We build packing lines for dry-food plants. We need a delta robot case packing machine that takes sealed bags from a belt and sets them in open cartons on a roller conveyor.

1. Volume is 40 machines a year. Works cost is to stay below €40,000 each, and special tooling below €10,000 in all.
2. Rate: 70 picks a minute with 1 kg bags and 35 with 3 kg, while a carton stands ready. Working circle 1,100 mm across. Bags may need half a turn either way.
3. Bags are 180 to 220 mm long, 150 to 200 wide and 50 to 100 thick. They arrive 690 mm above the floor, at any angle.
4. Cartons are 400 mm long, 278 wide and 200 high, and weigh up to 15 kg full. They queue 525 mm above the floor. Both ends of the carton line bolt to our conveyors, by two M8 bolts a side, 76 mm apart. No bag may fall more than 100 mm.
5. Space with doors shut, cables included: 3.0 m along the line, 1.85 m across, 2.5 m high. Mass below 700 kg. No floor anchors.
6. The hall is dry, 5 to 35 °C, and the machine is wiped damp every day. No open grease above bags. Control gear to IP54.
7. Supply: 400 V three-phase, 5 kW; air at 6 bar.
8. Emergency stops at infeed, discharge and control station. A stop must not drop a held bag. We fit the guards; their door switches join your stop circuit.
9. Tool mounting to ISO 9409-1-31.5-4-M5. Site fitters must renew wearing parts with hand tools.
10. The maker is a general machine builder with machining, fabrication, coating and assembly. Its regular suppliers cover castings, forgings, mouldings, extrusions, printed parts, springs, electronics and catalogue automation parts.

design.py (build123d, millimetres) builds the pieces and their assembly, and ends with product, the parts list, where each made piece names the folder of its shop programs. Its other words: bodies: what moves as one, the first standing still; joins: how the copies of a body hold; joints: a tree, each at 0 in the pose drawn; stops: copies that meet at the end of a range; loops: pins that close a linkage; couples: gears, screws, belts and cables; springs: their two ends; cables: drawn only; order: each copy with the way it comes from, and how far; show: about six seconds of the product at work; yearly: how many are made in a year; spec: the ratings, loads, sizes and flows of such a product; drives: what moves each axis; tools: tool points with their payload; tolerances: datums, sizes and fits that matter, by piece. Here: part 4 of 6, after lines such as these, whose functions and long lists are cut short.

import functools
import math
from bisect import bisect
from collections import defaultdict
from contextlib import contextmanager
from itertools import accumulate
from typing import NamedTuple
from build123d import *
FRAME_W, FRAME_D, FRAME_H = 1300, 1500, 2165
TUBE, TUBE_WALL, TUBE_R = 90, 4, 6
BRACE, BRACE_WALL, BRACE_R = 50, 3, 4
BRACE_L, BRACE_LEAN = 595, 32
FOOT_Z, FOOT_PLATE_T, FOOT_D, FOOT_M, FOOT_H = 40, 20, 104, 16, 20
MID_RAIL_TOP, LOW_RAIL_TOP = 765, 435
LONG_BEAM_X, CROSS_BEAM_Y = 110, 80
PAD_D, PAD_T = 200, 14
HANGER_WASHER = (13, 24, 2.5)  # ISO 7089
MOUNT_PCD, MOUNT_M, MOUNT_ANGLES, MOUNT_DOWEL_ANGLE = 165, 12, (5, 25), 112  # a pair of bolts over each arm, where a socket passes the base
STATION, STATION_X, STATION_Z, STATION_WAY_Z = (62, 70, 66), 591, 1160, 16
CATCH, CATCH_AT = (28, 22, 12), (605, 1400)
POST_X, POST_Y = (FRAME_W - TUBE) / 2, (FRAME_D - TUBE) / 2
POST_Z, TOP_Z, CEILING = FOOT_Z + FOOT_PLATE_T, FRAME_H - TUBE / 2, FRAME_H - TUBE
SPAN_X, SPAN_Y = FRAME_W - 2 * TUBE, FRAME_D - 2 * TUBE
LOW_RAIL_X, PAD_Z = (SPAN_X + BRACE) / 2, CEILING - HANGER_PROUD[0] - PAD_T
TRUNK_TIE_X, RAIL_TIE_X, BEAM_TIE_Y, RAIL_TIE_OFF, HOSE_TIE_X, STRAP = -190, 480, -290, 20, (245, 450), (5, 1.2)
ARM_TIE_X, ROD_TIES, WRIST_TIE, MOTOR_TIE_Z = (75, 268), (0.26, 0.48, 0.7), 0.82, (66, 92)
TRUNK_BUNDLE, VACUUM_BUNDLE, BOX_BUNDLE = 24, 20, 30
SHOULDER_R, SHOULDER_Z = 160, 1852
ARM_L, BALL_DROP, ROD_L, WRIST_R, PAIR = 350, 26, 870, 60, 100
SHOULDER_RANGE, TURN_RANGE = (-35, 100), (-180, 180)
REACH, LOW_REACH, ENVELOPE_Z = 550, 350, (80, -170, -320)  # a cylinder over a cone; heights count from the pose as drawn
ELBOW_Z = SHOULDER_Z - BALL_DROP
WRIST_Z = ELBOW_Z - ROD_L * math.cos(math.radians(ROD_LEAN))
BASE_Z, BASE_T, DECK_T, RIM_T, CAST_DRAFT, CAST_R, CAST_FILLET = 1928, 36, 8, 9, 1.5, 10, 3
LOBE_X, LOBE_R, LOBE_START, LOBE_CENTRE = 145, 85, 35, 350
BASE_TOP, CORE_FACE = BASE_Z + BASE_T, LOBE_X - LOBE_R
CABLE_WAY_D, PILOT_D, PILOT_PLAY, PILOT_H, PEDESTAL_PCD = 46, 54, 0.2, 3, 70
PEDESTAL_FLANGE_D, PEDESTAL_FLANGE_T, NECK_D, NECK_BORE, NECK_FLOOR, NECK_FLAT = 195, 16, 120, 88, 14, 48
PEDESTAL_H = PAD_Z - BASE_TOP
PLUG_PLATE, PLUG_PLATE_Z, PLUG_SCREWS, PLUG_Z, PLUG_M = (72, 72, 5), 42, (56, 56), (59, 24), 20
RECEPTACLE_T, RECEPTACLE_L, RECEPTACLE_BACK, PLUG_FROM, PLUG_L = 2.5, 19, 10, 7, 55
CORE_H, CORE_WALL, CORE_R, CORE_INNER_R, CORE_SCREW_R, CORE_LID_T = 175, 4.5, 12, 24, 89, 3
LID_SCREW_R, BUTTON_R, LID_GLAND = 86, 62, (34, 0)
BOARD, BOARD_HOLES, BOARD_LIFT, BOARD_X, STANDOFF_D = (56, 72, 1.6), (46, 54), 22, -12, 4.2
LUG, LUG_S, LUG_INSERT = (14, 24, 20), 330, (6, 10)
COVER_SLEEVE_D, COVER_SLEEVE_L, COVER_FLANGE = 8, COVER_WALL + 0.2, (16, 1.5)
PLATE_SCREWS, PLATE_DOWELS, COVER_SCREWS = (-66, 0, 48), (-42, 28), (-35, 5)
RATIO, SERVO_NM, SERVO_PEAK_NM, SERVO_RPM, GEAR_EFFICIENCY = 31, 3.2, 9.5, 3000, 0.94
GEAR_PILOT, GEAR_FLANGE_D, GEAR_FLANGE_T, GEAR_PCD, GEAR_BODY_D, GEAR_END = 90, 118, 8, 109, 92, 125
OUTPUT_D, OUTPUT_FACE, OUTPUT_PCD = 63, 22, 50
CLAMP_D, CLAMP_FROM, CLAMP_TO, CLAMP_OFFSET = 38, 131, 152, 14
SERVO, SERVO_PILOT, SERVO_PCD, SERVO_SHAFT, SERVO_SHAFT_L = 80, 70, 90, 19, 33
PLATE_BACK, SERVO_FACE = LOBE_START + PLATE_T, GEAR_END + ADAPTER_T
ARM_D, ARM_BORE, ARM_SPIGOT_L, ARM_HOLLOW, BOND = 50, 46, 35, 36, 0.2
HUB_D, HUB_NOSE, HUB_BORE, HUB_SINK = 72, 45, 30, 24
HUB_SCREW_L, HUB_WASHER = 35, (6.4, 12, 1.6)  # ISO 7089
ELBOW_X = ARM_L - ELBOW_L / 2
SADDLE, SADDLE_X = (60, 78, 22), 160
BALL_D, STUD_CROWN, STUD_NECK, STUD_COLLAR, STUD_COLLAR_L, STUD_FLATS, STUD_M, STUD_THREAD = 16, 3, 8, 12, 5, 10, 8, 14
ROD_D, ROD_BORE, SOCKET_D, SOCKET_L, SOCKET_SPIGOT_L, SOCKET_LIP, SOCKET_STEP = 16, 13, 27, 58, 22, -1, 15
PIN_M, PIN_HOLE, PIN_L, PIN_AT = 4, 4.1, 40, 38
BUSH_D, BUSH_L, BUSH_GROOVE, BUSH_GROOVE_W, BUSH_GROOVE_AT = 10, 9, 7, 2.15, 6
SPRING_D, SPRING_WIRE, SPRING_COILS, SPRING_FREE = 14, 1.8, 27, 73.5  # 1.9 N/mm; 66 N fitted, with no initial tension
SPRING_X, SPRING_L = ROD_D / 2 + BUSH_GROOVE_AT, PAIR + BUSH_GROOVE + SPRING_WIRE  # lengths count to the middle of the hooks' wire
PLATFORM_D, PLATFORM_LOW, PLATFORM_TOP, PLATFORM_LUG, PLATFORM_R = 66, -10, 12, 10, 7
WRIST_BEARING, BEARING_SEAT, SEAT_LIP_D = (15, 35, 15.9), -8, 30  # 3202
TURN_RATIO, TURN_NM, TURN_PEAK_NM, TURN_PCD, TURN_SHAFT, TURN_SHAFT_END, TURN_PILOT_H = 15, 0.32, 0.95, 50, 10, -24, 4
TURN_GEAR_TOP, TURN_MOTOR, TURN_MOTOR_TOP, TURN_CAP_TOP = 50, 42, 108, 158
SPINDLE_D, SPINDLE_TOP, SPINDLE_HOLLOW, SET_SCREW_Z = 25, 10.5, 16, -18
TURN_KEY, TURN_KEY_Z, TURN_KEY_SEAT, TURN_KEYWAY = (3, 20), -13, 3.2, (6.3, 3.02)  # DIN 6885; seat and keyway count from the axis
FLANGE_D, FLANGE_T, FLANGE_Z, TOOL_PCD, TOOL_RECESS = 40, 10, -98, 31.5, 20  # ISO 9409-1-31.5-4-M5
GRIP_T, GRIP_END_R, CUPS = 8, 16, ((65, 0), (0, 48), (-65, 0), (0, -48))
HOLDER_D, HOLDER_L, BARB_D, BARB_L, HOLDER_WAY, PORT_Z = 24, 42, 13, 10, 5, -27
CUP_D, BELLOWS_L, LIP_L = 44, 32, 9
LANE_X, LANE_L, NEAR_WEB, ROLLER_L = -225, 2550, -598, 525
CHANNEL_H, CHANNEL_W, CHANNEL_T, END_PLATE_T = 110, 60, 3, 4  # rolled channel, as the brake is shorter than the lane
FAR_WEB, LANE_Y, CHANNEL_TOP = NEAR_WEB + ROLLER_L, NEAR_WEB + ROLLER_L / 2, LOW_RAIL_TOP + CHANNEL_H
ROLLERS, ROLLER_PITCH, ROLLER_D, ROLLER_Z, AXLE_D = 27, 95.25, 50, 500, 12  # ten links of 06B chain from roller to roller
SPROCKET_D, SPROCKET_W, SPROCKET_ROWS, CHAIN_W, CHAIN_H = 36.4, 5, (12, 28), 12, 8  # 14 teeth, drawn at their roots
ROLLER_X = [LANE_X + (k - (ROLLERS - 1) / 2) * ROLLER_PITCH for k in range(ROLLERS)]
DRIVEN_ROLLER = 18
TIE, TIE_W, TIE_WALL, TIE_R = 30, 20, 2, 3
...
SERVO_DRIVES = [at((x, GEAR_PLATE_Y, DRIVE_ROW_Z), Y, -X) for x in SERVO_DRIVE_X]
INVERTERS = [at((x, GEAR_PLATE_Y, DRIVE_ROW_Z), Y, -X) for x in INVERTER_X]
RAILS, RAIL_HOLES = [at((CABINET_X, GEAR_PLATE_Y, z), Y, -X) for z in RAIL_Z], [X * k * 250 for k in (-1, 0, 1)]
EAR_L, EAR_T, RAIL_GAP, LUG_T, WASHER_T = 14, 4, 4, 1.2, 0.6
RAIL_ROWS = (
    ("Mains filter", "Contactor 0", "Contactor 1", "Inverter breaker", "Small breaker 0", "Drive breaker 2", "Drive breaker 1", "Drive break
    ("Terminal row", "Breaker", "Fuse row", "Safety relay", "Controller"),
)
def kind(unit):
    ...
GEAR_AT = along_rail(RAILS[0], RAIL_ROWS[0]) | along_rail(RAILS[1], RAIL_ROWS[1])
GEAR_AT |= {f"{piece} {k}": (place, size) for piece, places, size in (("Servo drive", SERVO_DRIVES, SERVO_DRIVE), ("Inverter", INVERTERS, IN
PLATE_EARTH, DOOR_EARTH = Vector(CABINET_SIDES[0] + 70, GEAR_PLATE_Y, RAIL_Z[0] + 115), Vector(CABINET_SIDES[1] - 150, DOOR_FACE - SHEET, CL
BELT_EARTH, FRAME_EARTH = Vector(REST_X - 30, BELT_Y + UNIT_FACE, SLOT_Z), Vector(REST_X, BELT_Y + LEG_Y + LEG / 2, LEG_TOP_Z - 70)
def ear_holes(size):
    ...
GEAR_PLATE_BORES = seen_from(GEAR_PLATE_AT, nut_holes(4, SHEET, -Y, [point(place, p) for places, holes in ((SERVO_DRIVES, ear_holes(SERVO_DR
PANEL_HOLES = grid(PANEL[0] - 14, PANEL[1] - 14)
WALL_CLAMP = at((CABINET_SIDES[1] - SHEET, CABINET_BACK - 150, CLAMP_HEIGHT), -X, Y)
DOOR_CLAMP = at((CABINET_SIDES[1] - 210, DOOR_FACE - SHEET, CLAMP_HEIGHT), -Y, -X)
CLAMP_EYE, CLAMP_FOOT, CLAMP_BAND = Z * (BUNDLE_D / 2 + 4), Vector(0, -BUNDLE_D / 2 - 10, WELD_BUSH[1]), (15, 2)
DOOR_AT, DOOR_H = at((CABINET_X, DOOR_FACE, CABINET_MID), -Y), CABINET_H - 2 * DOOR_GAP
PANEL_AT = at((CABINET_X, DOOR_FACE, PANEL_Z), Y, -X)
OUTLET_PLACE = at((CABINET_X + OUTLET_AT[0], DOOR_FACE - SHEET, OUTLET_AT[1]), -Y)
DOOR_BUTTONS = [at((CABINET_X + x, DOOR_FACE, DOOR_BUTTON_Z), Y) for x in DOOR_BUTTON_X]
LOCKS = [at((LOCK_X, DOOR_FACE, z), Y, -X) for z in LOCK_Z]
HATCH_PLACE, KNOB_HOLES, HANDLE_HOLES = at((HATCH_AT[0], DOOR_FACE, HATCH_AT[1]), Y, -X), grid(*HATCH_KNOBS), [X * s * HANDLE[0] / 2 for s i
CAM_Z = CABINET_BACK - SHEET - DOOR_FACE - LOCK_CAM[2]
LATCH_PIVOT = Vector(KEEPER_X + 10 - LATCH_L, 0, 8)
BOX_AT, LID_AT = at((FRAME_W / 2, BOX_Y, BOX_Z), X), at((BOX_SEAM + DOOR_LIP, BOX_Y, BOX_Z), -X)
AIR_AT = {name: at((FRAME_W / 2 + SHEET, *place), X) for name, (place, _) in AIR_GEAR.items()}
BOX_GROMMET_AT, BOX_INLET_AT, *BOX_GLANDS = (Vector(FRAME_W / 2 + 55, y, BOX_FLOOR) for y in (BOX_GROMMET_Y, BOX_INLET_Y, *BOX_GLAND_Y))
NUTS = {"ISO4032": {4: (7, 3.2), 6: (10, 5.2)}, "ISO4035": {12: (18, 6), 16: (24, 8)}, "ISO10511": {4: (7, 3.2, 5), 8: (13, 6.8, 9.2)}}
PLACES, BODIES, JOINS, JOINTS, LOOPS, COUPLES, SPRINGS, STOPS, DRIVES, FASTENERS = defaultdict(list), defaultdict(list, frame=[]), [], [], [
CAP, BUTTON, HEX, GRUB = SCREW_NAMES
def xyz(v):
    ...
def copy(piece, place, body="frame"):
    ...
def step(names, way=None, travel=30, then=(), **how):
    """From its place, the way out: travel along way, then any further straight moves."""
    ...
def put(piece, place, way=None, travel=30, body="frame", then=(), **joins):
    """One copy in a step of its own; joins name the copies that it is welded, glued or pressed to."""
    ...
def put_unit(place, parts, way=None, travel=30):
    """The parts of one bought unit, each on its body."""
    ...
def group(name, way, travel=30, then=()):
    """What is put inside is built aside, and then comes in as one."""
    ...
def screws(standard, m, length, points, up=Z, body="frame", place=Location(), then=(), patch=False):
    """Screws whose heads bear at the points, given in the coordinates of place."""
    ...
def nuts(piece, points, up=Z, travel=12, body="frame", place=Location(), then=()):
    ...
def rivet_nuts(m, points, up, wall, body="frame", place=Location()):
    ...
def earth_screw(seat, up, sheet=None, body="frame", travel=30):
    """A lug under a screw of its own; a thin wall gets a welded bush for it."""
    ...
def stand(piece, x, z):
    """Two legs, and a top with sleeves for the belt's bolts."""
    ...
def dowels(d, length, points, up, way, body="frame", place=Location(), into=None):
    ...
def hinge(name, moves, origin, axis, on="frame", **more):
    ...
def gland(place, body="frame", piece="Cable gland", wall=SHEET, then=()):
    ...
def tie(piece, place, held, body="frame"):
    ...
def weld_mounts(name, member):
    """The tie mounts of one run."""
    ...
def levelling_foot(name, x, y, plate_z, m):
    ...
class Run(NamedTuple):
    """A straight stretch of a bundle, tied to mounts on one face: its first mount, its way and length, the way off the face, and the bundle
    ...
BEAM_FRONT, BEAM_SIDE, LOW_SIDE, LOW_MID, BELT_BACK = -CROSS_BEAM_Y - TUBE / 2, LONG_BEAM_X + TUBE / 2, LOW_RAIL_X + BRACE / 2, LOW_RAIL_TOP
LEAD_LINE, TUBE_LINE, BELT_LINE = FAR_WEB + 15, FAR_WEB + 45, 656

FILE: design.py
RUNS, MOUNTS = {
    "trunks on left rail": Run((-POST_X, 90, FRAME_H), -Y, 660, Z, TRUNK_BUNDLE),
    "trunks on front rail": Run((-470, 27 - POST_Y, FRAME_H), X, 0, Z, TRUNK_BUNDLE),
    "trunks behind front rail": Run((-235, -SPAN_Y / 2, TOP_Z + 10), -X, 0, Y, TRUNK_BUNDLE),
    "trunks on cross beam": Run((-85, BEAM_FRONT, TOP_Z - 7), (X + Z).normalized(), 0, -Y, TRUNK_BUNDLE),
    "leads on left rail": Run((-POST_X, 400, FRAME_H), Y, 230, Z, 16),
    "leads on rear rail": Run((-450, FRAME_D / 2, TOP_Z), X, 900, Y, 16),
    "right rail": Run((POST_X, 590, FRAME_H), -Y, 1180, Z, 20),
    "valve box": Run((FRAME_W / 2 + 26, BOX_Y - BOX_W / 2, 1790), Z, 240, -Y, BOX_BUNDLE),
    "rear post": Run((FRAME_W / 2 - 14, FRAME_D / 2, 1850), -Z, 1350, Y, 16),
    "stop lead": Run((STATION_X, FRAME_D / 2, 2030), -Z, 740, Y, 8),
    "right low rail": Run((LOW_SIDE, 540, LOW_MID), -Y, 480, X, 14),
    "four tubes under lane": Run((410, TUBE_LINE, LOW_RAIL_TOP), -X, 0, -Z, 14),
    "two tubes under lane": Run((220, TUBE_LINE, LOW_RAIL_TOP), -X, 460, -Z, 8),
    "tunnel": Run((CABINET_SIDES[0] + SHEET, BELT_BACK + 24, 940), -Z, 90, X, 20),
    "belt side": Run((-1170, BELT_BACK, BELT_LINE), X, 440, Y, 16),
    "belt photocell": Run((-480, BELT_BACK, BELT_LINE), X, 730, Y, 8),
    "left low rail": Run((-LOW_SIDE, 390, LOW_MID), -Y, 300, -X, 14),
    "two leads under lane": Run((-390, LEAD_LINE, LOW_RAIL_TOP), X, 280, -Z, 14),
    "lane motor": Run((190, LEAD_LINE, LOW_RAIL_TOP), X, 0, -Z, 8),
    "long beam": Run((LONG_BEAM_X + RAIL_TIE_OFF, -560, FRAME_H), Y, 0, Z, VACUUM_BUNDLE),
    "over cross beam": Run((-10, BEAM_FRONT + 27, FRAME_H), -X, 0, Z, 16),
    "shoulder 1": Run((-170, BEAM_FRONT, TOP_Z), -(X + Z).normalized(), 0, -Y, 16),
    "shoulder 2": Run((BEAM_SIDE, -200, TOP_Z - 15), -Z, 0, X, 16),
}, {}
STATION_AT = at((STATION_X, FRAME_D / 2 + WELD_BUSH[1], STATION_Z), Y, -X)
TRUNK_TIE_AT, RAIL_TIE_AT, BEAM_TIE_AT = at((TRUNK_TIE_X, -POST_Y, TOP_Z), X), at((RAIL_TIE_X, -POST_Y, TOP_Z), X), at((LONG_BEAM_X, BEAM_TIE_Y, TOP_Z), Y, -X)


def lay_frame():
    """Two portals, TIG welded, are joined by the side rails; the robot's bridge is welded aside, and goes in last."""
    run, drop = (BRACE_L * f(math.radians(BRACE_LEAN)) for f in (math.sin, math.cos))

    def brace(foot, inward, post, rail):
        lean = inward * run + Z * drop
        put("Knee brace", at(foot + Z * (CEILING - drop), lean, lean.cross(inward.cross(Z))), inward - Z, 60, weld=[post, rail])

    posts, tops = {}, {}
    for sy in SIDES:
        y = sy * POST_Y
        for sx in SIDES:
            posts[sx, sy] = put("Box post" if (sx, sy) == (1, -1) else "Post", at((sx * POST_X, y, POST_Z), Z, X * sx), X * sx, 100)
            put("Foot plate", Pos(sx * POST_X, y, FOOT_Z), -Z, weld=[posts[sx, sy]])
        pair = [posts[sx, sy] for sx in SIDES]
        put("Middle rail", at((-SPAN_X / 2, y, MID_RAIL_TOP - TUBE / 2), X), Y * sy, 100, weld=pair)
        tops[sy] = put("Top rail", at((-POST_X, y, TOP_Z), X, Z), Z, 100, weld=pair)
        for sx in SIDES:
            brace(Vector(sx * SPAN_X / 2, y), -X * sx, posts[sx, sy], tops[sy])
    sides, lows = {}, {}
    for sx in SIDES:
        pair = [posts[sx, sy] for sy in SIDES]
        sides[sx] = put("Box rail" if sx > 0 else "Side rail", at((sx * POST_X, -SPAN_Y / 2, TOP_Z), Y), Z, 100, weld=pair + list(tops.values()))
        lows[sx] = low = put("Low rail", at((sx * LOW_RAIL_X, -SPAN_Y / 2, LOW_RAIL_TOP - BRACE / 2), Y), X * sx, 100, weld=pair)
        for y in LANE_BOLT_Y:
            put("Rail sleeve", Pos(sx * LOW_RAIL_X, y, LOW_RAIL_TOP - BRACE), -Z, BRACE, weld=[low])
        if sx * LOW_RAIL_X == REST_X:
            rests = stand("Rest leg", REST_X, LOW_RAIL_TOP)
            JOINS.extend([leg, low, "weld"] for leg in rests)
        for sy in SIDES:
            brace(Vector(sx * POST_X, sy * SPAN_Y / 2), -Y * sy, posts[sx, sy], sides[sx])
    with group("bridge", Z, 110):
        beam = put("Long beam", at((LONG_BEAM_X, -SPAN_Y / 2, TOP_Z), Y))
        cross = [put("Cross beam", at((-SPAN_X / 2, sy * CROSS_BEAM_Y, TOP_Z), X, Y * sy), Z, 100, weld=[beam]) for sy in SIDES]
        for p, member in zip(HANGERS, (beam, *cross)):
            put("Pad hanger", Pos(p + Z * (PAD_Z + PAD_T)), Z, HANGER_L, weld=[member])
    JOINS.extend([*[[beam, top, "weld"] for top in tops.values()], *[[name, sides[-1], "weld"] for name in cross]])
    for p in STATION_EARS:
        put("Weld bush", STATION_AT * Pos(p - Z * WELD_BUSH[1]), Y, weld=[posts[1, 1]])
    for member, *names in (
        (sides[-1], "trunks on left rail", "leads on left rail"),
        (tops[-1], "trunks on front rail", "trunks behind front rail"),
        (tops[1], "leads on rear rail"),
        (sides[1], "right rail"),
        (posts[1, 1], "rear post", "stop lead"),
        (lows[-1], "left low rail"),
        (lows[1], "right low rail"),
        (beam, "long beam", "shoulder 2"),
        (cross[0], "trunks on cross beam", "over cross beam", "shoulder 1"),
    ):
        for name in names:
            weld_mounts(name, member)
    for sx, sy in posts:
        levelling_foot("Frame foot", sx * POST_X, sy * POST_Y, FOOT_Z, FOOT_M)
    put("Robot pad", Pos(0, 0, PAD_Z), -Z)
    seats = shifted(HANGERS, Z * (PAD_Z + PAD_T + HANGER_L))
    nuts("Hanger washer", seats)
    screws(HEX, MOUNT_M, 110, shifted(seats, Z * HANGER_WASHER[2]))
    for piece, place, member in (("Trunk tie", TRUNK_TIE_AT, tops[-1]), ("Rail tie", RAIL_TIE_AT, tops[-1]), ("Rail tie", BEAM_TIE_AT, beam)):
        tie(piece, place, member)
    put("Door catch", at(CATCH_SEAT, -Y), -Y)
    screws(BUTTON, 4, 16, shifted(CATCH_SCREWS, -Y * CATCH[2]), -Y)
    rivet_nuts(6, [STRIKE_SCREW], -Y, posts[1, -1])
    screws(BUTTON, 6, 12, [STRIKE_SCREW], -Y)
    rivet_nuts(6, BOX_ON_POST, X, posts[1, -1])
    rivet_nuts(6, BOX_ON_RAIL, X, sides[1])
    earth_screw(FRAME_EARTH, Y, rests[1])

    # The discharge end's stop button stands outside the frame, clear of the buyer's guards
    put("Stop station", STATION_AT, Y)
    screws(BUTTON, 5, 12, shifted(STATION_EARS, Z * 3), place=STATION_AT)
    put("Stop button", STATION_AT * Pos(0, 0, STATION[2]), Y, 50)
    return posts


def photocell(place, wall):
    rivet_nuts(4, EYE_HOLES, Z, wall, place=place)
    put("Sensor bracket", place, heading(place, Z))
    screws(BUTTON, 4, 12, shifted(EYE_HOLES, Z * EYE_PLATE[2]), place=place)


def photocell_in(place, way):
    eye = place * Pos(0, EYE_LIFT, EYE_PLATE[2] / 2) * Rot(0, 90 - 90 * way, 0)
    put("Photocell", eye, heading(eye, Z), 20)
    for s in SIDES:
        nuts("Sensor nut", [Z * s * EYE_PLATE[2] / 2], Z * s, 36 if s > 0 else 14, place=eye)


def lay_carton_lane():
    webs = {-1: NEAR_WEB, 1: FAR_WEB}
    with group("lane frame", Z, GUARD_H + 20, [-X * LANE_L]):
        channels = [put("Near channel", NEAR_AT), put("Far channel", FAR_AT, Y)]
        for (s, web), channel in zip(webs.items(), channels):
            for x, inward in zip(LANE_ENDS, (X, -X)):
                put("Channel end", at((x, web + s * (CHANNEL_W + CHANNEL_T) / 2, CHANNEL_MID), inward), -inward, weld=[channel])
        ties = {x: put("Lane tie", at((x, NEAR_WEB, TIE_TOP - TIE / 2), Y), -Z, 40, weld=channels) for x in TIE_X}
        put("Stop plate", STOP_PLATE_AT, -Z, 40, weld=channels)
        cheeks = [put("Cradle cheek", CRADLE_AT * at(X * (s * (CRADLE_W + CHEEK_T) - CHEEK_T) / 2, X, Y), -Z, 40, weld=channels[:1]) for s in SIDES]
        cradle = put("Motor cradle", CRADLE_AT, -Z, CRADLE_BACK, weld=cheeks)
        for name in ("four tubes under lane", "two tubes under lane", "two leads under lane", "lane motor"):
            weld_mounts(name, channels[1])
    bolts = [Vector(s * LOW_RAIL_X, y, LOW_RAIL_TOP) for s in SIDES for y in LANE_BOLT_Y]
    screws(HEX, 8, 65, shifted(bolts, -Z * BRACE), -Z)
    for p in bolts:
        nuts("Lock nut M8", [p + Z * CHANNEL_T], travel=13, then=[X * -p.X / 4, Y * math.copysign(CHANNEL_W, p.Y - LANE_Y)])

    # Carton stop
    with group("carton stop", X, 40):
        cylinder = put_unit(STOP_AT, [("Stop cylinder", "frame"), ("Stop piston", "stop")])
        put("Stop blade", STOP_AT * at((0, -STOP_BLADE[1] / 2, STOP_HEAD_TOP + STOP_BLADE[2] / 2), Y, Z), Z, body="stop")
        screws(CAP, 6, 65, [b.at + Z * STOP_BLADE[2] for b in STOP_HEAD_TAPS], body="stop", place=STOP_AT)
    screws(CAP, 6, 20, [b.at - X * STOP_PLATE_T for b in STOP_TAPS], -X, place=STOP_AT)
    JOINTS.append({"name": "carton stop", "type": "slide", "on": "frame", "moves": "stop", "at": xyz(STOP_AT.position), "axis": xyz(Z), "range": [0, STOP_STROKE]})
    DRIVES.append({"joint": "carton stop", "by": cylinder, "rated": 150, "peak": 188, "speed": 300})

    # Guide brackets, before troughs and rollers hide their screws
    for s, web in webs.items():
        for k, x in enumerate(BRACKET_X):
            knob_side = 1 if k == 1 else -1
            put("Guide bracket", at((x, web + s * CHANNEL_T, BRACKET_Z), Y * s, -X * knob_side), Y * s)
            screws(BUTTON, 6, 12, [(x, web, BRACKET_Z + t * BRACKET_SCREW_Z) for t in SIDES], -Y * s, then=[Z * CHANNEL_H])
    seats = [Vector(x, NEAR_WEB + TROUGH_W / 2, TIE_TOP) for x in TIE_X]
    for seat in seats:
        rivet_nuts(5, [seat], Z, ties[seat.X])
    for piece, place in zip(TROUGHS, TROUGH_AT):
        put(piece, place, Y, 6, then=[Z * CHANNEL_H])  # down beside the brackets' screw heads, then in under them
    screws(BUTTON, 5, 12, shifted(seats, Z * TROUGH_T), then=[Z * CHANNEL_H])

    # Drive; its guard goes on after the chains
    motor = put_unit(LANE_MOTOR_AT, [("Lane gearmotor", "frame"), ("Lane motor shaft", "lane motor")], Y, 45)
    screws(HEX, 8, 16, shifted(LANE_MOTOR_SCREWS, -Z * CRADLE_T), -Z, place=LANE_MOTOR_AT)
    sprocket = put("Drive sprocket", LANE_MOTOR_AT, -Y, body="lane motor")
    screws(GRUB, 5, 6, [b.at for b in SPROCKET_TAP], Y, "lane motor", LANE_MOTOR_AT)
    hinge("lane motor", "lane motor", LANE_MOTOR_AT.position, Y)
    DRIVES.append({"joint": "lane motor", "by": motor, "rated": 17, "peak": 30, "speed": 540})

    rollers = []
    for k, x in enumerate(ROLLER_X, 1):
        rollers.append(put_unit(at((x, NEAR_WEB, ROLLER_Z), Y), [("Roller axle", "frame"), ("Roller", f"roller {k}")], Z, 75)[1])
        hinge(f"roller {k}", f"roller {k}", (x, NEAR_WEB + ROLLER_FROM, ROLLER_Z), Y)
    for s, web in webs.items():
        hidden = [x for x in ROLLER_X if s < 0 and abs(abs(x) - POST_X) < TUBE / 2 + 10]
        for x in hidden:
            screws(HEX, 8, 16, [(x, web + s * CHANNEL_T, ROLLER_Z)], Y * s, then=[X * math.copysign(TUBE, x), Y * s * CHANNEL_W])
        screws(HEX, 8, 16, [(x, web + s * CHANNEL_T, ROLLER_Z) for x in ROLLER_X if x not in hidden], Y * s, then=[Y * s * CHANNEL_W])
    chains = [copy("Drive chain" if k == DRIVEN_ROLLER else "Roller chain", at((x + ROLLER_PITCH / 2, NEAR_WEB + SPROCKET_ROWS[k % 2], ROLLER_Z), -Y)) for k, x in enumerate(ROLLER_X[:-1])]
    step(chains, in_place="opened")
    for k in (DRIVEN_ROLLER, DRIVEN_ROLLER + 1):
        COUPLES.append({"follows": f"roller {k + 1}", "drive": "lane motor", "between": [rollers[k], sprocket], "belt": chains[DRIVEN_ROLLER]})
    for k in (*range(DRIVEN_ROLLER - 1, -1, -1), *range(DRIVEN_ROLLER + 2, ROLLERS)):
        lead = k + 1 if k < DRIVEN_ROLLER else k - 1
        COUPLES.append({"follows": f"roller {k + 1}", "drive": f"roller {lead + 1}", "between": [rollers[k], rollers[lead]], "belt": chains[min(k, lead)]})
    rivet_nuts(6, shifted(GUARD_SCREWS, Y * GUARD_T), -Y, cradle)
    put("Drive guard", GUARD_AT, -Y, 75)
    screws(BUTTON, 6, 16, GUARD_SCREWS, -Y)
    screws(HEX, 8, 16, shifted(GUARD_BOLTS, -Z * GUARD_T), -Z)
    nuts("Lock nut M8", shifted(GUARD_BOLTS, Z * CHANNEL_T))
    rivet_nuts(5, COVER_BOLTS, Z, channels[0])
    put("Chain cover", CHAIN_COVER_AT, Z, 25)
    screws(BUTTON, 5, 12, shifted(COVER_BOLTS, Z * CHAIN_COVER[2]))
    photocell(CARTON_EYE_AT, channels[1])
    photocell_in(CARTON_EYE_AT, -1)

    # Hold-back clamp; its valve has a regulator, set to 1.5 bar so as not to crush an empty carton
    put("Clamp riser", at((HOLD_X - HOLD_RISER[2] / 2, LANE_BOLT_Y[1], CHANNEL_TOP + HOLD_RISER[1] / 2), X), Z)
    with group("carton clamp", Z, 50):
        cylinder = put_unit(HOLD_AT, [("Stop cylinder", "frame"), ("Stop piston", "clamp")])
        put("Clamp pad", HOLD_AT * Pos(0, 0, STOP_HEAD_TOP), -Y, body="clamp")
        screws(BUTTON, 6, 16, shifted(HOLD_PAD_SCREWS, Z * (STOP_HEAD_TOP + HOLD_PAD[2] - HOLD_PAD_SINK)), body="clamp", place=HOLD_AT)
        put("Clamp plate", HOLD_PLATE_AT, Z)
        screws(CAP, 6, 16, [b.at - X * HOLD_PLATE[2] for b in STOP_TAPS], -X, place=HOLD_AT)
    screws(HEX, 8, 40, shifted(HOLD_BOLTS, Z * (HOLD_RISER[1] + HOLD_PLATE[2])))
    nuts("Lock nut M8", shifted(HOLD_BOLTS, -Z * CHANNEL_T), -Z, 13, then=[Y * CHANNEL_W])
    JOINTS.append({"name": "carton clamp", "type": "slide", "on": "frame", "moves": "clamp", "at": xyz(HOLD_AT.position), "axis": xyz(-Y), "range": [0, STOP_STROKE]})
    DRIVES.append({"joint": "carton clamp", "by": cylinder, "rated": 38, "peak": 47, "speed": 300})

    # Guides: each post is set for height, each arm for the carton's width
    for (s, web), reach in zip(webs.items(), GUIDE_SET):
        post_y = web + s * (CHANNEL_T + BRACKET_REACH)
        back = post_y - s * reach
        place = at((GUIDE_X - GUIDE_BAR[2] / 2, back - s * GUIDE_BAR[0] / 2, GUIDE_Z), X, -Y * s)
        with group(f"guide {s}", Z, 40):
            put("Guide bar", place)
            put("Guide strip", place * Pos(0, 0, (GUIDE_BAR[2] - GUIDE_STRIP[2]) / 2), X, GUIDE_BAR[2])
            screws(BUTTON, 4, 16, [(GUIDE_X + x, place.position.Y, GUIDE_Z + GUIDE_STRIP[1] / 2) for x in GUIDE_SCREW_X])
            for t, x in zip(SIDES, GUIDE_END_X):
                put("Guide end", at((GUIDE_X + t * GUIDE_STRIP[2] / 2, place.position.Y, GUIDE_Z), X * t, -Y * s), X * t, TONGUE_L)
                screws(CAP, 4, 40, [(GUIDE_X + x, place.position.Y, GUIDE_Z + GUIDE_STRIP[1] / 2)])
                nuts("Lock nut M4", [(GUIDE_X + x, place.position.Y, GUIDE_Z - GUIDE_STRIP[1] / 2)], -Z)
        for k, x in enumerate(BRACKET_X):
            knob_side, clamp_y = 1 if k == 1 else -1, post_y - s * CROSS_POST
            put("Guide arm", at((x + CROSS_OFFSET, back, GUIDE_Z), Y * s), Y * s, 15)
            put("Cross clamp", at((x + CROSS_OFFSET + CROSS_ARM, clamp_y, GUIDE_Z), -X, -Y * s), Y * s, 80)
            put("Guide post", Pos(x, post_y, GUIDE_POST_Z), -Z, GUIDE_POST_L)
            screws(GRUB, 6, 8, [(x, post_y + s * (GUIDE_ROD / 2 + 8), GUIDE_Z)], Y * s)
            put("Star knob", at((x + CROSS_OFFSET + GUIDE_ROD / 2, clamp_y, GUIDE_Z), X), X, 12)
            put("Star knob", at((x + knob_side * GUIDE_ROD / 2, post_y, BRACKET_Z), X * knob_side), X * knob_side, 12)

def lay_belt():
    for x in LEG_X:
        with group(f"stand {x}", Z, 30):
            legs = stand("Stand leg", x, LEG_Z)
            put("Stand tie", at((x, BELT_Y - LEG_Y + LEG / 2, LEG_TIE_Z), Y), X, 50, weld=legs)
            for s, leg in zip(SIDES, legs):
                put("Leg plate", Pos(x, BELT_Y + s * LEG_Y, LEG_Z - LEG_PLATE_T), -Z, weld=[leg])
            for s in SIDES:
                levelling_foot("Stand foot", x, BELT_Y + s * LEG_Y, LEG_Z - LEG_PLATE_T, LEG_FOOT_M)
    near, bed_z, tail = BELT_Y - BED_W / 2, DRUM_Z + DRUM_D / 2 - BED_T, at((DRUM_X[1], BELT_Y, DRUM_Z), Y)
    ends = {s: Rot(0, 90 - 90 * s, 0) for s in SIDES}
    with group("belt conveyor", Z, 20, [-X * 1300]):
        sides = [put("Belt side", Pos(0, dy, 0) * SIDE_AT, Y) for dy in (0, BED_W + SIDE_T)]
        pitch = (BED_X[1] - BED_X[0] - LEG) / (BED_BEAMS - 1)
        beams = [put("Bed beam", at((BED_X[0] + LEG / 2 + k * pitch, near, bed_z - LEG / 2), Y), Z, 70, weld=sides) for k in range(BED_BEAMS)]
        put("Belt bed", Pos(sum(BED_X) / 2, BELT_Y, bed_z), Z, weld=beams)
        for x in (*LEG_X, REST_X):
            put("Bed tie", at((x, near, SIDE_Z[0] + BED_TIE_T / 2), Y), -Z, weld=sides)
        for s, side in zip(SIDES, sides):
            for x in SLOT_X:
                put("Skirt spacer" if x > SKIRT_SPANS[s][0] else "Torque post", at((x, BELT_Y + s * UNIT_FACE, SLOT_Z), Y * s), Y * s, weld=[side])
        for name in ("belt side", "belt photocell"):
            weld_mounts(name, sides[1])
        earth_screw(BELT_EARTH, Y, sides[1])
        with group("drive drum", -X, 80):
            shell = put("Drum shell", DRIVE_DRUM_AT, body="drive drum")
            hubs = [put("Drum hub", DRIVE_DRUM_AT * ends[s] * Pos(0, 0, DRUM_SEAT_END), Y * s, body="drive drum", weld=[shell]) for s in SIDES]
            shaft = put("Drum shaft", DRIVE_DRUM_AT, Y, 400, "drive drum", weld=hubs)
        for s in SIDES:
            unit = DRIVE_DRUM_AT * ends[s] * Pos(0, 0, UNIT_FACE)
            put("Nip cheek", at((0, BELT_Y + s * NIP_Y + NIP_CHEEK_T / 2, 0), -Y), -X, 90)
            put_unit(unit, [("Flange bearing", "frame"), ("Flange bearing ring", "drive drum")], Y * s, 90)
            screws(CAP, 8, 25, shifted(UNIT_HOLES, Z * 8), place=unit)
            screws(GRUB, 5, 6, [b.at for b in UNIT_TAP], X, "drive drum", unit)
        put("Drum key", DRIVE_DRUM_AT, -Z, 10, "drive drum", press=[shaft])
        motor = put_unit(DRIVE_DRUM_AT, [("Belt gearmotor", "frame"), ("Belt motor sleeve", "drive drum")], Y, 60)
        with group("tail drum", X, 80):
            axle = put("Tail axle", tail)
            idler = put("Drum shell", tail, Y, 360, "tail drum")
            for s in SIDES:
                end = tail * ends[s]
                with group(f"tail end {s}", Y * s, 40):
                    cup = put("Tail cup", end * Pos(0, 0, DRUM_SEAT_END), body="tail drum", glue=[idler])
                    inner, outer = put_unit(end * Pos(0, 0, TAIL_SHOULDER), [("Tail inner ring", "frame"), ("Tail outer ring", "tail drum")], -Y * s, 20)
                JOINS.extend([[inner, axle, "press"], [outer, cup, "press"]])
        for s in SIDES:
            with group(f"tensioner {s}", X, TENSION_L):
                screws(HEX, 6, TENSION_L, [(BED_X[1] + TENSION_L, BELT_Y + s * TENSION_Y, DRUM_Z)], X)
                seat = Vector(DRUM_X[1] + TAIL_BEARING[0] / 2, BELT_Y + s * TENSION_Y, DRUM_Z)
                nuts("Nut M6", [seat + X * (TENSION_SLEEVE[2] + NUTS["ISO4032"][6][1])], -X, TENSION_L)
                put("Tension sleeve", at(seat, X), -X, TENSION_L)
        # The belt parts at its lacing, so that it is changed with the drums in place
        belt = copy("Belt", at((sum(DRUM_X) / 2, BELT_Y, DRUM_Z), Y))
        step([belt], in_place="opened")
        put("Nip pan", NIP_PAN_AT, -Z)
        screws(BUTTON, 5, 12, NIP_SCREWS, -Z)
        for s in SIDES:
            put("Return slide", at((SLIDE_X, BELT_Y + s * BED_W / 2, SLIDE_LOW), -X * s, -Y * s), -Z)
            put("Slide plate", at((SLIDE_X, BELT_Y + s * UNIT_FACE, SLIDE_Z), Y * s), Y * s)
            screws(BUTTON, 5, 20, [(x, BELT_Y + s * (UNIT_FACE + SLIDE_PLATE[2]), SLIDE_Z) for x in SLIDE_SCREW_X], Y * s)
        put("Torque arm", DRIVE_DRUM_AT * Pos(0, 0, GEARBOX_FACE), Y)
        screws(HEX, 8, 16, [TORQUE_EYE + Z * (GEARBOX_FACE + SKIRT_T)], place=DRIVE_DRUM_AT)
        for s, piece in zip(SIDES, ("Front skirt", "Rear skirt")):
            put(piece, SKIRT_AT[s], Y * s, 50)
            screws(HEX, 8, 16, [(x, BELT_Y + s * (SKIRT_Y + SKIRT_T), SLOT_Z) for x in SLOT_X if x > SKIRT_SPANS[s][0]], Y * s)
        screws(CAP, 6, 12, shifted(GEARBOX_HOLES, Z * SKIRT_T), place=DRIVE_DRUM_AT)
        eye = at((EYE_X, BELT_Y - UNIT_FACE, EYE_Z), -Y)
        photocell(eye, sides[0])
        photocell_in(eye, 1)
    screws(HEX, 8, 50, [(x, BELT_Y + s * BED_BOLT_Y, SIDE_Z[0] - LEG) for x in (*LEG_X, REST_X) for s in SIDES], -Z)
    hinge("belt", "drive drum", DRIVE_DRUM_AT.position, Y)
    hinge("tail drum", "tail drum", tail.position, Y)
    COUPLES.append({"follows": "tail drum", "drive": "belt", "between": [idler, shell], "belt": belt})
    # Its inverter runs the motor at 60 Hz, which gives 6/5 of the speed at 50 Hz, and 5/6 of the rated torque
    DRIVES.append({"joint": "belt", "by": motor, "rated": 11.7, "peak": 17, "speed": 672})


def hang_door(name, door, wall, hinges, leaves, pieces, swing, after):
    """Hinges of a door that is already in its place; it opens after its latch or locks."""
    for place in hinges:
        rivet_nuts(4, *leaves[-1], wall, place=place)
        rivet_nuts(4, *leaves[1], door, name, place)
        put_unit(place, zip(pieces, ("frame", name)), heading(place, leaves[1][1]), 10)
        for (holes, up), body in zip(leaves.values(), ("frame", name)):
            screws(BUTTON, 4, 12, shifted(holes, up * 3), up, body, place)
    hinge(name, name, hinges[0].position, heading(hinges[0], -Z), range=[0, swing], after=after, holds_by="hand")


def toggle_latch(name, door, wall, latch):
    rivet_nuts(4, LATCH_HOLES, Z, wall, place=latch)
    rivet_nuts(4, KEEPER_HOLES, Z, door, name, latch)
    put("Latch keeper", latch, heading(latch, Z), body=name)
    screws(BUTTON, 4, 10, shifted(KEEPER_HOLES, Z), body=name, place=latch)
    parts = put_unit(latch, [("Latch base", "frame"), ("Latch lever", f"{name} latch")], heading(latch, Z))
    screws(BUTTON, 4, 12, shifted(LATCH_HOLES, Z * 2), place=latch)
    hinge(f"{name} latch", f"{name} latch", point(latch, LATCH_PIVOT), heading(latch, -Y), range=[0, LATCH_SWING], holds_by=parts[::-1])
    return {f"{name} latch": 60}


def cable_clamp(place, sheet, body="frame", then=()):
    up = heading(place, Z)
    put("Weld bush", place * Pos(CLAMP_FOOT - Z * WELD_BUSH[1]), up, 80, body, then, weld=[sheet])
    put("Cable clamp", place, up, 80, body, then)
    screws(BUTTON, 5, 10, [CLAMP_FOOT + Z * CLAMP_BAND[1]], body=body, place=place, then=[up * 70, *then])


def lay_cabinet(rear_post):
    for s in SIDES:
        put("Riser", at((CABINET_X + s * -CABINET_W / 2, BELT_Y + s * RISER_Y, SKIRT_TOP + RISER / 2), X * s, Y * s), Z)
    with group("cabinet", Z, 20, [-X * 300]):
        walls = [put(piece, WALL_AT[s], X * s) for s, piece in zip(SIDES, ("Left wall", "Right wall"))]
        for s in SIDES:
            put("Sill", at((CABINET_X + s * -SILL_L / 2, BELT_Y + s * SILL_Y, CABINET_Z + SILL[1] / 2), X * s, Y * s), -Z, weld=walls)
        weld_mounts("tunnel", walls[0])
        shelf = put("Shelf", SHELF_AT, Z, CABINET_TOP - SHELF_Z, weld=walls)
        for s, wall in zip(SIDES, walls):
            for p in FRONT_SCREWS[s]:
                put("Nut plate", at(p + Y * SHEET, Y), Y, 10, then=[X * -s * WALL_FLANGE, -Y * WALL_FLANGE], weld=[wall])
        panel = put("Gear plate", GEAR_PLATE_AT, Z, CABINET_TOP - SHELF_Z, weld=[*walls, shelf])
        roof = put("Cabinet roof", Pos(CABINET_X, BELT_Y, CABINET_TOP), Z, weld=[*walls, panel])
        for z, beside in zip(LINTEL_Z, (shelf, roof)):
            put("Lintel", at((CABINET_X, CABINET_BACK, z), -Y), Y, 40, weld=[*walls, beside])
        for p in ROOF_GLANDS:
            gland(Pos(CABINET_X, BELT_Y, CABINET_TOP + SHEET) * Pos(p), then=[-Z * LINTEL_H, Y * CABINET_D / 2])
        put("Cable entry", SHELF_AT * Pos(SHELF_ENTRY), Z, 10, snap=[shelf])
        put("Blanking plug", BLANK_PLACE, X, 10, snap=[walls[1]])
        rivet_nuts(5, INLET_HOLES, Z, walls[0], place=INLET_AT)
        put("Mains inlet", INLET_AT, -X)
        screws(BUTTON, 5, 16, shifted(INLET_HOLES, Z * INLET_FLANGE[2]), place=INLET_AT)
        put("Stop button", INFEED_STOP_AT, -X, 50)
        nuts("Panel nut", [-Z * SHEET], -Z, 65, place=INFEED_STOP_AT, then=[Y * CABINET_D])
        cable_clamp(WALL_CLAMP, walls[1], then=[Y * CABINET_D / 2])
        by_door = [Z * LINTEL_H, Y * CABINET_D]
        put("Camera", SHELF_AT * at((0, CAMERA_Y, 0), -Z), -Z)
        screws(CAP, 3, 6, shifted(CAMERA_HOLES, Z * SHEET), place=SHELF_AT, then=by_door)
        for s in SIDES:
            put("Lamp", SHELF_AT * at(Y * s * LAMP_Y, -Z), -Z)
            screws(BUTTON, 5, 12, shifted(LAMP_HOLES, Y * s * LAMP_Y + Z * SHEET), place=SHELF_AT, then=by_door)
        earth_screw(PLATE_EARTH, Y, panel, travel=CABINET_D)
        put("Fan", FAN_PLACE, X, 80, then=[Y * CABINET_D / 2])
        screws(BUTTON, 4, 10, grid(FAN_SCREWS, FAN_SCREWS, -SHEET), -Z, place=FAN_PLACE)
        rivet_nuts(4, [b.at for b in GEAR_PLATE_BORES], -Z, panel, place=GEAR_PLATE_AT)
        for place, row in zip(RAILS, RAIL_ROWS):
            rail = put("Mounting rail", place, Y, CABINET_D)
            screws(BUTTON, 4, 10, shifted(RAIL_HOLES, Z), place=place)
            for unit in row:
                put(kind(unit), GEAR_AT[unit][0], Y, CABINET_D, snap=[rail])
        for piece, places, size in (("Servo drive", SERVO_DRIVES, SERVO_DRIVE), ("Inverter", INVERTERS, INVERTER)):
            for place in places:
                put("Turn drive" if place is SERVO_DRIVES[-1] else piece, place, Y)
                screws(CAP, 4, 12, shifted(ear_holes(size), Z * EAR_T), place=place)
        put("Front panel", FRONT_AT, -Y)
        screws(BUTTON, 5, 10, shifted(FRONT_SCREWS[-1] + FRONT_SCREWS[1], -Y * FRONT_T), -Y)
        locks = {f"cabinet lock {k}": place for k, place in enumerate(LOCKS, 1)}
        with group("cabinet door", X, 20, [Y * 70]):
            door = put("Cabinet door", DOOR_AT, body="cabinet door")
            earth_screw(DOOR_EARTH, -Y, door, "cabinet door")
            cable_clamp(DOOR_CLAMP, door, "cabinet door")
            put("Touch panel", PANEL_AT, Y, 35, "cabinet door")
            screws(BUTTON, 4, 8, shifted(PANEL_HOLES, -Z * SHEET), -Z, "cabinet door", PANEL_AT)
            put("Outlet filter", OUTLET_PLACE, -Y, body="cabinet door")
            screws(BUTTON, 4, 10, grid(FAN_SCREWS, FAN_SCREWS, -SHEET), -Z, "cabinet door", OUTLET_PLACE)
            put("Door gasket", at((CABINET_X, DOOR_FACE - SHEET, sum(LINTEL_Z) / 2), -Y), -Y, body="cabinet door", glue=[door])
            for piece, place in zip(("Stop button", "Main switch", "Reset button"), DOOR_BUTTONS):
                put(piece, place, Y, 65, "cabinet door")
                nuts("Panel nut", [-Z * SHEET], -Z, 65, "cabinet door", place)
            units = {name: put_unit(place, [("Lock housing", "cabinet door"), ("Lock insert", name)], Y, 35) for name, place in locks.items()}
            for place in LOCKS:
                nuts("Panel nut", [-Z * SHEET], -Z, 35, "cabinet door", place)
            rivet_nuts(6, KNOB_HOLES, Z, door, "cabinet door", HATCH_PLACE)
            with group("hatch", Y, 10):
                put("Tunnel hatch", HATCH_PLACE, body="cabinet door")
                put("Hatch handle", HATCH_PLACE * Pos(0, 0, FRONT_T), Y, body="cabinet door")
                screws(BUTTON, 5, 10, HANDLE_HOLES, -Z, "cabinet door", HATCH_PLACE)
            for p in KNOB_HOLES:
                put("Star knob", HATCH_PLACE * Pos(p + Z * (FRONT_T - KNOB_STUD)), Y, KNOB_STUD + 1, "cabinet door")
            for name, place in locks.items():
                put("Lock cam", place, -Y, 10, name)
                screws(BUTTON, 5, 10, [Z * CAM_Z], -Z, name, place)
        hang_door("cabinet door", door, walls[1], CABINET_HINGES, CORNER_LEAVES, ("Corner wall leaf", "Corner door leaf"), CABINET_SWING, dict.fromkeys(locks, LOCK_TURN))
        for name, place in locks.items():
            hinge(name, name, place.position, -Y, "cabinet door", range=[0, LOCK_TURN], holds_by=units[name][::-1])
    screws(CAP, 6, 35, [(x, BELT_Y + s * SILL_BOLT_Y, SKIRT_TOP - SKIRT_T) for x in SILL_BOLT_X for s in SIDES], -Z)

    # The open door's face meets the far edge of each buffer
    axis, past = CABINET_HINGES[0].position, math.radians(CABINET_SWING - 90)
    edge = axis.Y + (-FRAME_W / 2 - BUFFER[2] - axis.X + CORNER_AXIS / math.cos(past)) / math.tan(past)
    buffers = [put("Door buffer", at((-FRAME_W / 2, edge - BUFFER[1] / 2, z), X), -X, glue=[rear_post]) for z in BUFFER_Z]
    STOPS.append({"joint": "cabinet door", "at": CABINET_SWING, "between": [door, buffers[0]]})


def lay_valve_box():
    box = put("Valve box", BOX_AT, X)
    weld_mounts("valve box", box)
    screws(CAP, 6, 16, shifted(BOX_ON_POST + BOX_ON_RAIL, X * SHEET), X)
    for piece, (_, size) in AIR_GEAR.items():
        rivet_nuts(4, ear_holes(size), Z, box, place=AIR_AT[piece])
        put(piece, AIR_AT[piece], X)
        screws(CAP, 4, 12, shifted(ear_holes(size), Z * EAR_T), place=AIR_AT[piece])
    put("Grommet", Pos(BOX_GROMMET_AT), Z, 10, snap=[box])
    for p in BOX_GLANDS:
        gland(at(p, -Z))
    gland(at(BOX_INLET_AT, -Z), piece="Air inlet")
    door = put("Valve box door", LID_AT, X, body="box door")
    hang_door("box door", door, box, BOX_HINGES, FLAT_LEAVES, ("Hinge wall leaf", "Hinge door leaf"), BOX_SWING, toggle_latch("box door", door, box, BOX_LATCH))


def ball_stud(centre, out, body):
    put("Ball stud", at(centre, out, Z), out, STUD_THREAD + 1, body)


def lay_head():
    """Built on the bench, hoisted by three eye bolts, and bolted under the pad on its spigot and dowel."""
    deck = Pos(0, 0, BASE_Z)
    with group("head", -Z, 650, [-Y * FRAME_D]):
        base = put("Base", deck)
        for i, lobe in enumerate(LOBES, 1):
            drive, arm, rotor = lobe * DRIVE_AT, f"arm {i}", f"rotor {i}"
            along, up, out = heading(drive, Z), Z, heading(lobe, X)
            with group(f"drive {i}", -Z, 30):
                wall = put("Reducer plate", drive * Pos(0, 0, LOBE_START))
                dowel, diamond = [(x, PLATE_TOP - 10, PLATE_MID) for x in PLATE_DOWELS]
                dowels(6, 20, [dowel], Y, Y, place=drive, into=wall)
                put("Diamond pin", drive * at(diamond, Y, X), up, 20, press=[wall])
                _, output, sun = put_unit(drive, [("Reducer housing", "frame"), ("Reducer output", arm), ("Reducer input", rotor)], along, 40)
                screws(CAP, 5, 20, shifted(GEAR_SCREWS, Z * (PLATE_BACK + GEAR_FLANGE_T)), place=drive)
                put("Motor adapter", drive * Pos(0, 0, GEAR_END), along, 40)
                screws(CAP, 5, 30, shifted(ADAPTER_SCREWS, Z * (SERVO_FACE - ADAPTER_SINK)), place=drive)
                face = drive * Pos(0, 0, SERVO_FACE)
                servo = put_unit(face, [("Servo housing", "frame"), ("Servo rotor", rotor), *[(f"Servo {part}", "frame") for part in ("stator", "front bearing", "rear bearing", "brake", "encoder", "cap")]], along, 40)
                screws(CAP, 6, 20, shifted(SERVO_SCREWS, Z * 10), place=face)
                screws(CAP, 5, 16, [(CLAMP_OFFSET, -6, CLAMP_Z)], -Y, rotor, drive)
                JOINS.append([sun, servo[1], "clamp"])
                screws(GRUB, 12, 12, [(CLAMP_OFFSET, -SERVO / 2, CLAMP_Z)], -Y, place=drive)
                with group(f"upper arm {i}", -along, 15):
                    hub = put("Arm hub", drive, body=arm)
                    dowels(6, 16, shifted(OUTPUT_DOWEL, Z * (OUTPUT_FACE - 10)), Z, Z, arm, drive, hub)
                    tube = put("Arm tube", drive * at(X * HUB_NOSE, X), out, 40, arm, glue=[hub])
                    saddle = drive * at(X * SADDLE_X, X, -Z)
                    put("Hose saddle", saddle, out, ELBOW_X - SADDLE_X, arm, clamp=[tube])
                    screws(CAP, 4, 25, [SADDLE_SCREW], -X, arm, saddle)
                    put("Nut M4", saddle * SADDLE_NUT, heading(saddle, X), 25, arm)
                    put("Elbow", drive * at(X * ELBOW_X, X, -Z), out, 40, arm, glue=[tube])
                    for x in ARM_TIE_X * (i < 3):
                        tie("Arm tie", drive * at(X * x, X, -Z), tube, arm)
                    for s in SIDES:
                        ball_stud(point(drive, (ARM_L, -BALL_DROP, s * PAIR / 2)), along * s, arm)
                # Seven screws of class 12.9 at 15 N m give 14 kN each. On bare, dry faces (friction 0.15) they hold 367 N m, against 277 at the drive's peak;
                # the dowel only clocks the arm, and hard washers keep the hub under 180 MPa.
                for piece, sunk, travel in (("Hub washer", HUB_SINK, HUB_SINK + 1), ("Hub screw", HUB_SINK - HUB_WASHER[2], HUB_SINK + HUB_SCREW_L)):
                    step([copy(piece, drive * at(p + Z * (sunk - ARM_D / 2), -Z), arm) for p in OUTPUT_SCREWS], -along, travel)
            screws(CAP, 8, 50, SEAT_SCREWS, place=deck * lobe)
            hinge(f"shoulder {i}", arm, point(drive, Z * OUTPUT_FACE), -along, range=list(SHOULDER_RANGE))
            hinge(rotor, rotor, face.position, -along)
            COUPLES.append({"follows": rotor, "drive": f"shoulder {i}", "ratio": RATIO, "between": [sun, output], "unit": True})
            DRIVES.append({"joint": f"shoulder {i}", "by": servo[:2], "rated": round(SERVO_NM * RATIO * GEAR_EFFICIENCY), "peak": round(SERVO_PEAK_NM * RATIO * GEAR_EFFICIENCY), "speed": SERVO_RPM * 6 / RATIO, "brake": True})
        put("Core", deck, -Z, CORE_H)
        screws(CAP, 6, 50, shifted(CORE_SCREWS, Z * BASE_T), place=deck)
        lid = deck * Pos(0, 0, -CORE_H - CORE_LID_T)
        with group("core lid", -Z, 50):
            panel = put("Core lid", lid)
            for p in BOARD_POSTS:
                put("Board spacer", lid * Pos(p), -Z, BOARD_LIFT + CORE_LID_T + 1, press=[panel])
            # Each button goes in from behind and is held by its own nut, which is drawn with it
            for p in BUTTONS:
                put("Brake button", lid * at(p, -Z), -Z, 25, snap=[panel])
            gland(lid * at(LID_GLAND, -Z), wall=CORE_LID_T)
            put("Brake board", lid * Pos(BOARD_X, 0, CORE_LID_T + BOARD_LIFT), Z)
            screws(CAP, 3, 8, shifted(BOARD_POSTS, Z * (CORE_LID_T + BOARD_LIFT + BOARD[2])), place=lid)
        screws(BUTTON, 5, 12, LID_SCREWS, -Z, place=lid)
        for i, lobe in enumerate(LOBES, 1):
            shell = deck * lobe * at(X * LOBE_X, Z, -Y)
            with group(f"cover {i}", -Z, 180):
                cover = put("Cover", shell)
                for s in SIDES:
                    lug = put("Cover lug", shell * at((LUG_S, s * (LUG_Y - LUG[0] / 2), -LUG[2] / 2), Y * s, Z), Z, glue=[cover])
                    put("Lug insert", shell * Pos(LUG_S, s * LUG_Y, 0), Z, LUG_INSERT[1] + 1, press=[lug])
            # The cover's four screws have a nylon patch and go in dry, as threadlocker cracks ABS; each is tightened metal to metal
            screws(CAP, 5, 50, LUG_SCREWS, place=deck * lobe, patch=True)
            seats = [Vector(x, PLATE_LOW, PLATE_MID) for x in COVER_SCREWS]
            nuts("Cover sleeve", seats, -Y, place=lobe * DRIVE_AT)
            screws(BUTTON, 5, 16, shifted(seats, -Y * (COVER_SLEEVE_L + COVER_FLANGE[1])), -Y, place=lobe * DRIVE_AT, patch=True)
        top = Pos(0, 0, BASE_TOP)
        dowels(6, 16, shifted(HEAD_DOWEL, -Z * 9), Z, Z, place=top, into=base)
        pedestal = put("Pedestal", top, Z)
        dowels(8, 20, shifted(MOUNT_DOWEL, Z * (PEDESTAL_H - 12)), Z, Z, place=top, into=pedestal)
        screws(CAP, 8, 30, ring(PEDESTAL_PCD, 6, NECK_FLOOR), place=top)
        earth_screw(HEAD_EARTH + Z * (BASE_TOP + NECK_FLOOR), Z, travel=PEDESTAL_H)
        plugs = top * PLUG_PLATE_AT
        put("Plug plate", plugs, -Y, 10)
        screws(BUTTON, 4, 12, grid(*PLUG_SCREWS, PLUG_PLATE[2]), place=plugs)
        faces = [plugs * Pos(p + Z * PLUG_PLATE[2]) for p, _ in RECEPTACLES]
        for piece, face, (_, sizes) in zip(("Connector", "Signal connector"), faces, RECEPTACLES):
            put(piece, face, -Y, 12)
            screws(CAP, 3, 6, grid(sizes[1], sizes[1], RECEPTACLE_T), place=face)
    for p in MOUNT_BOLTS:
        screws(HEX, MOUNT_M, 30, [p + Z * (PAD_Z - PEDESTAL_FLANGE_T)], -Z, then=[p.normalized() * FRAME_W / 4])
    for piece, face in zip(("Power plug", "Signal plug"), faces):
        put(piece, face, -Y, 15)

def lay_platform():
    wrist = Pos(0, 0, WRIST_Z)
    with group("platform", Z, 30):
        star = put("Platform", wrist, body="platform")
        for lobe in LOBES:
            for s in SIDES:
                ball_stud(point(wrist * lobe, (WRIST_R, s * PAIR / 2, 0)), heading(lobe, Y * s), "platform")
        inner, outer = put_unit(wrist * Pos(0, 0, BEARING_SEAT), [("Wrist inner ring", "tool"), ("Wrist outer ring", "platform")], Z, 25)
        spindle = put("Spindle", wrist, -Z, 25, "tool", press=[inner])
        JOINS.append([outer, star, "press"])
        put("Circlip", wrist * Pos(0, 0, BEARING_TOP), Z, 10, "tool", snap=[spindle])
        with group("turn drive", Z, 40):
            motor, rotor, _, shaft, _ = put_unit(wrist, [("Turn motor", "platform"), ("Turn rotor", "turn rotor"), ("Turn gear", "platform"), ("Turn shaft", "tool"), ("Turn encoder", "platform")])
            put("Turn key", wrist, X, 10, "tool", press=[shaft])
        screws(CAP, 3, 12, shifted(TURN_SCREWS, Z * (PLATFORM_TOP + 6)), body="platform", place=wrist)
        for z in MOTOR_TIE_Z:
            tie("Motor tie", wrist * Pos(0, 0, z), motor, "platform")
        screws(GRUB, 5, 6, [(TURN_KEY_SEAT + TURN_KEY[0] + 6, 0, SET_SCREW_Z)], X, "tool", wrist)
        grip = wrist * Pos(0, 0, FLANGE_Z - GRIP_T)
        with group("gripper", -Z, 20):
            carrier = put("Gripper plate", grip, body="tool")
            dowels(5, 16, TOOL_DOWEL, Z, Z, "tool", grip, carrier)
            for x, y in CUPS:
                out = Vector(x, y).normalized()
                holder = grip * at((x, y), Z, out)
                stem = put("Cup holder", holder, -Z, body="tool")
                screws(CAP, 6, 16, [Z * GRIP_T], body="tool", place=holder)
                put("Elbow fitting", holder * at((HOLDER_D / 2, 0, PORT_Z), X), out, 10, "tool")
                bellows = copy("Cup bellows", holder * Pos(0, 0, -HOLDER_L), "tool")
                step([bellows, copy("Cup lip", holder * Pos(0, 0, -HOLDER_L - BELLOWS_L), "tool")], -Z, 15)
                JOINS.append([bellows, stem, "snap"])
        screws(CAP, 5, 16, TOOL_SCREWS, -Z, "tool", grip)
    hinge("turn", "tool", wrist.position, Z, "platform", range=list(TURN_RANGE))
    hinge("turn rotor", "turn rotor", wrist.position + Z * TURN_GEAR_TOP, Z, "platform")
    COUPLES.append({"follows": "turn rotor", "drive": "turn", "ratio": TURN_RATIO, "between": [rotor, shaft], "unit": True})
    DRIVES.append({"joint": "turn", "by": [motor, rotor], "rated": round(TURN_NM * TURN_RATIO * 0.9, 1), "peak": round(TURN_PEAK_NM * TURN_RATIO * 0.9, 1), "speed": SERVO_RPM * 6 / TURN_RATIO})


def lay_rods():
    """Each rod is bonded in a jig and set on its two balls from the side; springs then draw each pair together."""
    for i, lobe in enumerate(LOBES, 1):
        hooks = defaultdict(list)
        for s, side in zip(SIDES, "ab"):
            rod, out = f"rod {i}{side}", heading(lobe, Y * s)
            balls = [point(lobe, (r, s * PAIR / 2, z)) for r, z in ((SHOULDER_R + ARM_L, ELBOW_Z), (WRIST_R, WRIST_Z))]
            down = (balls[1] - balls[0]).normalized()
            across = heading(lobe, Y).cross(down)
            with group(rod, out, 150, [X * 150 * (i == 1) - Z * 250, Y * math.copysign(FRAME_D, balls[0].Y)]):
                tube = put("Rod tube", at(balls[0] + down * SOCKET_L, down, across), body=rod)
                for end, (ball, inward) in enumerate(zip(balls, (down, -down))):
                    socket = put("Socket", at(ball, inward, out.cross(inward)), -inward, 30, rod, glue=[tube])
                    put("Liner", at(ball, out, across), -out, 12, rod, press=[socket])
                    middle = ball + inward * PIN_AT
                    for t in SIDES:
                        put("Spring bush", at(middle + across * t * ROD_D / 2, across * t, down), across * t, 15, rod)
                        hooks[end, t].append([rod, middle + across * t * SPRING_X + out * (BUSH_GROOVE + SPRING_WIRE) / 2])
                    screws(CAP, PIN_M, PIN_L, [middle + across * (ROD_D / 2 + BUSH_L)], across, rod)
                    nuts("Lock nut M4", [middle - across * (ROD_D / 2 + BUSH_L)], -across, body=rod)
            for share in {"rod 1b": ROD_TIES, "rod 2b": ROD_TIES, "rod 3b": (*ROD_TIES, WRIST_TIE)}.get(rod, ()):
                tie("Rod tie", at(balls[0] + down * ROD_L * share, down, out.cross(down)), tube, rod)
            if rod == "rod 1a":
                JOINTS.append({"name": "wrist", "type": "ball", "on": rod, "moves": "platform", "at": xyz(balls[1]), "axis": xyz(heading(lobe, Y))})
            else:
                LOOPS.append({"type": "ball", "between": [rod, "platform"], "at": xyz(balls[1]), "axis": xyz(heading(lobe, Y))})
            JOINTS.append({"name": f"elbow {i}{side}", "type": "ball", "on": f"arm {i}", "moves": rod, "at": xyz(balls[0]), "axis": xyz(heading(lobe, Y))})
        for (_, t), ((first, start), (second, stop)) in hooks.items():
            spring = put("Rod spring", at(start, stop - start, down), across * t, 20, first, [(balls[0] + balls[1]) / 2 - (start + stop) / 2 + across * t * SPRING_X])
            SPRINGS.append({"copy": spring, "from": [first, xyz(start)], "to": [second, xyz(stop)]})


def shoulder_angles(x, y, z):
    """The three shoulder angles, from the pose as drawn, that move the platform by x, y, z."""
    top, shoulder, floor = ENVELOPE_Z
    assert floor <= z <= top and math.hypot(x, y) <= REACH - (REACH - LOW_REACH) * max(shoulder - z, 0) / (shoulder - floor), "outside the envelope"
    angles, arm = {}, math.hypot(ARM_L, BALL_DROP)
    for i, lobe in enumerate(LOBES, 1):
        p = point(lobe.inverse(), (x, y, WRIST_Z + z - SHOULDER_Z)) + X * (WRIST_R - SHOULDER_R)
        opening = math.acos((p.length**2 + arm**2 - ROD_L**2) / (2 * arm * math.hypot(p.X, p.Z)))
        angles[f"shoulder {i}"] = round(math.degrees(math.atan2(-p.Z, p.X) - opening - math.atan2(BALL_DROP, ARM_L)), 1)
    return angles


POSTS = lay_frame()
lay_carton_lane()
lay_belt()
lay_cabinet(POSTS[-1, 1])
lay_valve_box()
lay_head()
lay_platform()
lay_rods()

# ---------------------------------------------------------------- cables and air lines

CABLES = []
BLUE_TUBE, POWER_SHEATH, SIGNAL_SHEATH, EARTH_SHEATH = "#1273c4 plastic", "black rubber", "grey rubber", "green rubber"
ON_TOP, LOOP_R = FRAME_H + 10, 38


def cable(d, finish, *way, bend=8):
    """Straight runs between the points, with bends of up to bend diameters; a name sets the body of the points after it."""
    body, corners = "frame", []
    for item in way:
        if isinstance(item, str):
            body = item
        else:
            corners.append((body, Vector(item)))
    legs = [b - a for (_, a), (_, b) in zip(corners, corners[1:])]
    wants = [0, *(bend * d * math.tan(math.radians(a.get_angle(b) / 2)) for a, b in zip(legs, legs[1:])), 0]
    fits = [min(1, leg.length / (a + b + 0.01)) for leg, a, b in zip(legs, wants, wants[1:])]
    cuts = [want * min(fits[max(k - 1, 0):k + 1]) for k, want in enumerate(wants)]
    marks = [(corners[k + j][0], corners[k + j][1] + leg.normalized() * cuts[k + j] * (1 - 2 * j), leg.normalized()) for k, leg in enumerate(legs) for j in (0, 1)]
    through = [[on, xyz(p), xyz(along)] for k, (on, p, along) in enumerate(marks) if k in (0, len(marks) - 1) or min((p - marks[k - 1][1]).length, (p - marks[-1][1]).length) > d / 2]
    CABLES.append({"d": d, "finish": finish, "through": through})


def bundle(d, sizes, way, up=Z):
    """The ways of cables that lie side by side round the inside of a tie of diameter d, the first one toward up."""
    way, radii = [Vector(p) for p in way], [(d - size) / 2 for size in sizes]
    pairs = zip(radii, sizes, [*radii[1:], radii[0]], [*sizes[1:], sizes[0]])
    apart = [math.acos(max((r * r + q * q - ((a + b) / 2) ** 2) / (2 * r * q), -1)) for r, a, q, b in pairs]
    legs = [(b - a).normalized() for a, b in zip(way, way[1:])]
    first, strands = (up - legs[0] * up.dot(legs[0])).normalized(), []
    for r, turn in zip(radii, accumulate([0, *apart])):
        off, strand = first.rotate(Axis((0, 0, 0), legs[0]), 360 * turn / sum(apart)) * r, []
        for p, a, b in zip(way, [legs[0], *legs], [*legs, legs[-1]]):
            mitre = off.dot(b) / (1 + a.dot(b))
            strand.append(p + off - a * mitre)
            off -= (a + b) * mitre
        strands.append(strand)
    return strands


def tied(name, *ends):
    return RUNS[name].way(*ends)


def through(place, d, before, after):
    """The way of a bundle under a tie that goes round a rail."""
    return within(place, *[(-RAIL_TIE_OFF, (TUBE + d) / 2 + STRAP[1], z) for z in (-before, 0, after)])


def within(place, *points):
    return [point(place, p) for p in points]


def on_rod(i, side, share, off):
    """A point beside a rod, at a share of its length below the elbow."""
    top, low = Vector(SHOULDER_R + ARM_L, side * PAIR / 2, ELBOW_Z), Vector(WRIST_R, side * PAIR / 2, WRIST_Z)
    return point(LOBES[i - 1], top + (low - top) * share + off)


def service_loop(start, toward, side):
    """One spare turn of tube, which pays out as the gripper turns half round."""
    along = Vector(toward.X - start.X, 0, toward.Z - start.Z).normalized()
    drift = along.cross(Y) * side * 3.5
    return [start + along * a * LOOP_R - Y * b * LOOP_R + drift * k for k, (a, b) in enumerate(((-1, 0), (1, 0), (1, 2), (-1, 2), (-1, 0), (1, 0)))][1:-1]


def air_port(name, across, up):
    (y, z), (_, high, deep) = AIR_GEAR[name]
    return Vector(FRAME_W / 2 + deep / 2, y + across, z + up * high / 2)


# Two bundles carry both tubes and leads: up the valve box's front (red lead, four vacuum tubes, safety lead, four tubes to the lane), and along the right rail
BOX_CLIMB = bundle(BOX_BUNDLE, (8, 8, 8, 8, 8, 6, 6, 6, 4, 4), tied("valve box", 90, 75), X - Y)
RIGHT_RAIL = bundle(RUNS["right rail"].d, (8, 6, 4, 6, 6, 4), tied("right rail", 50, 50))
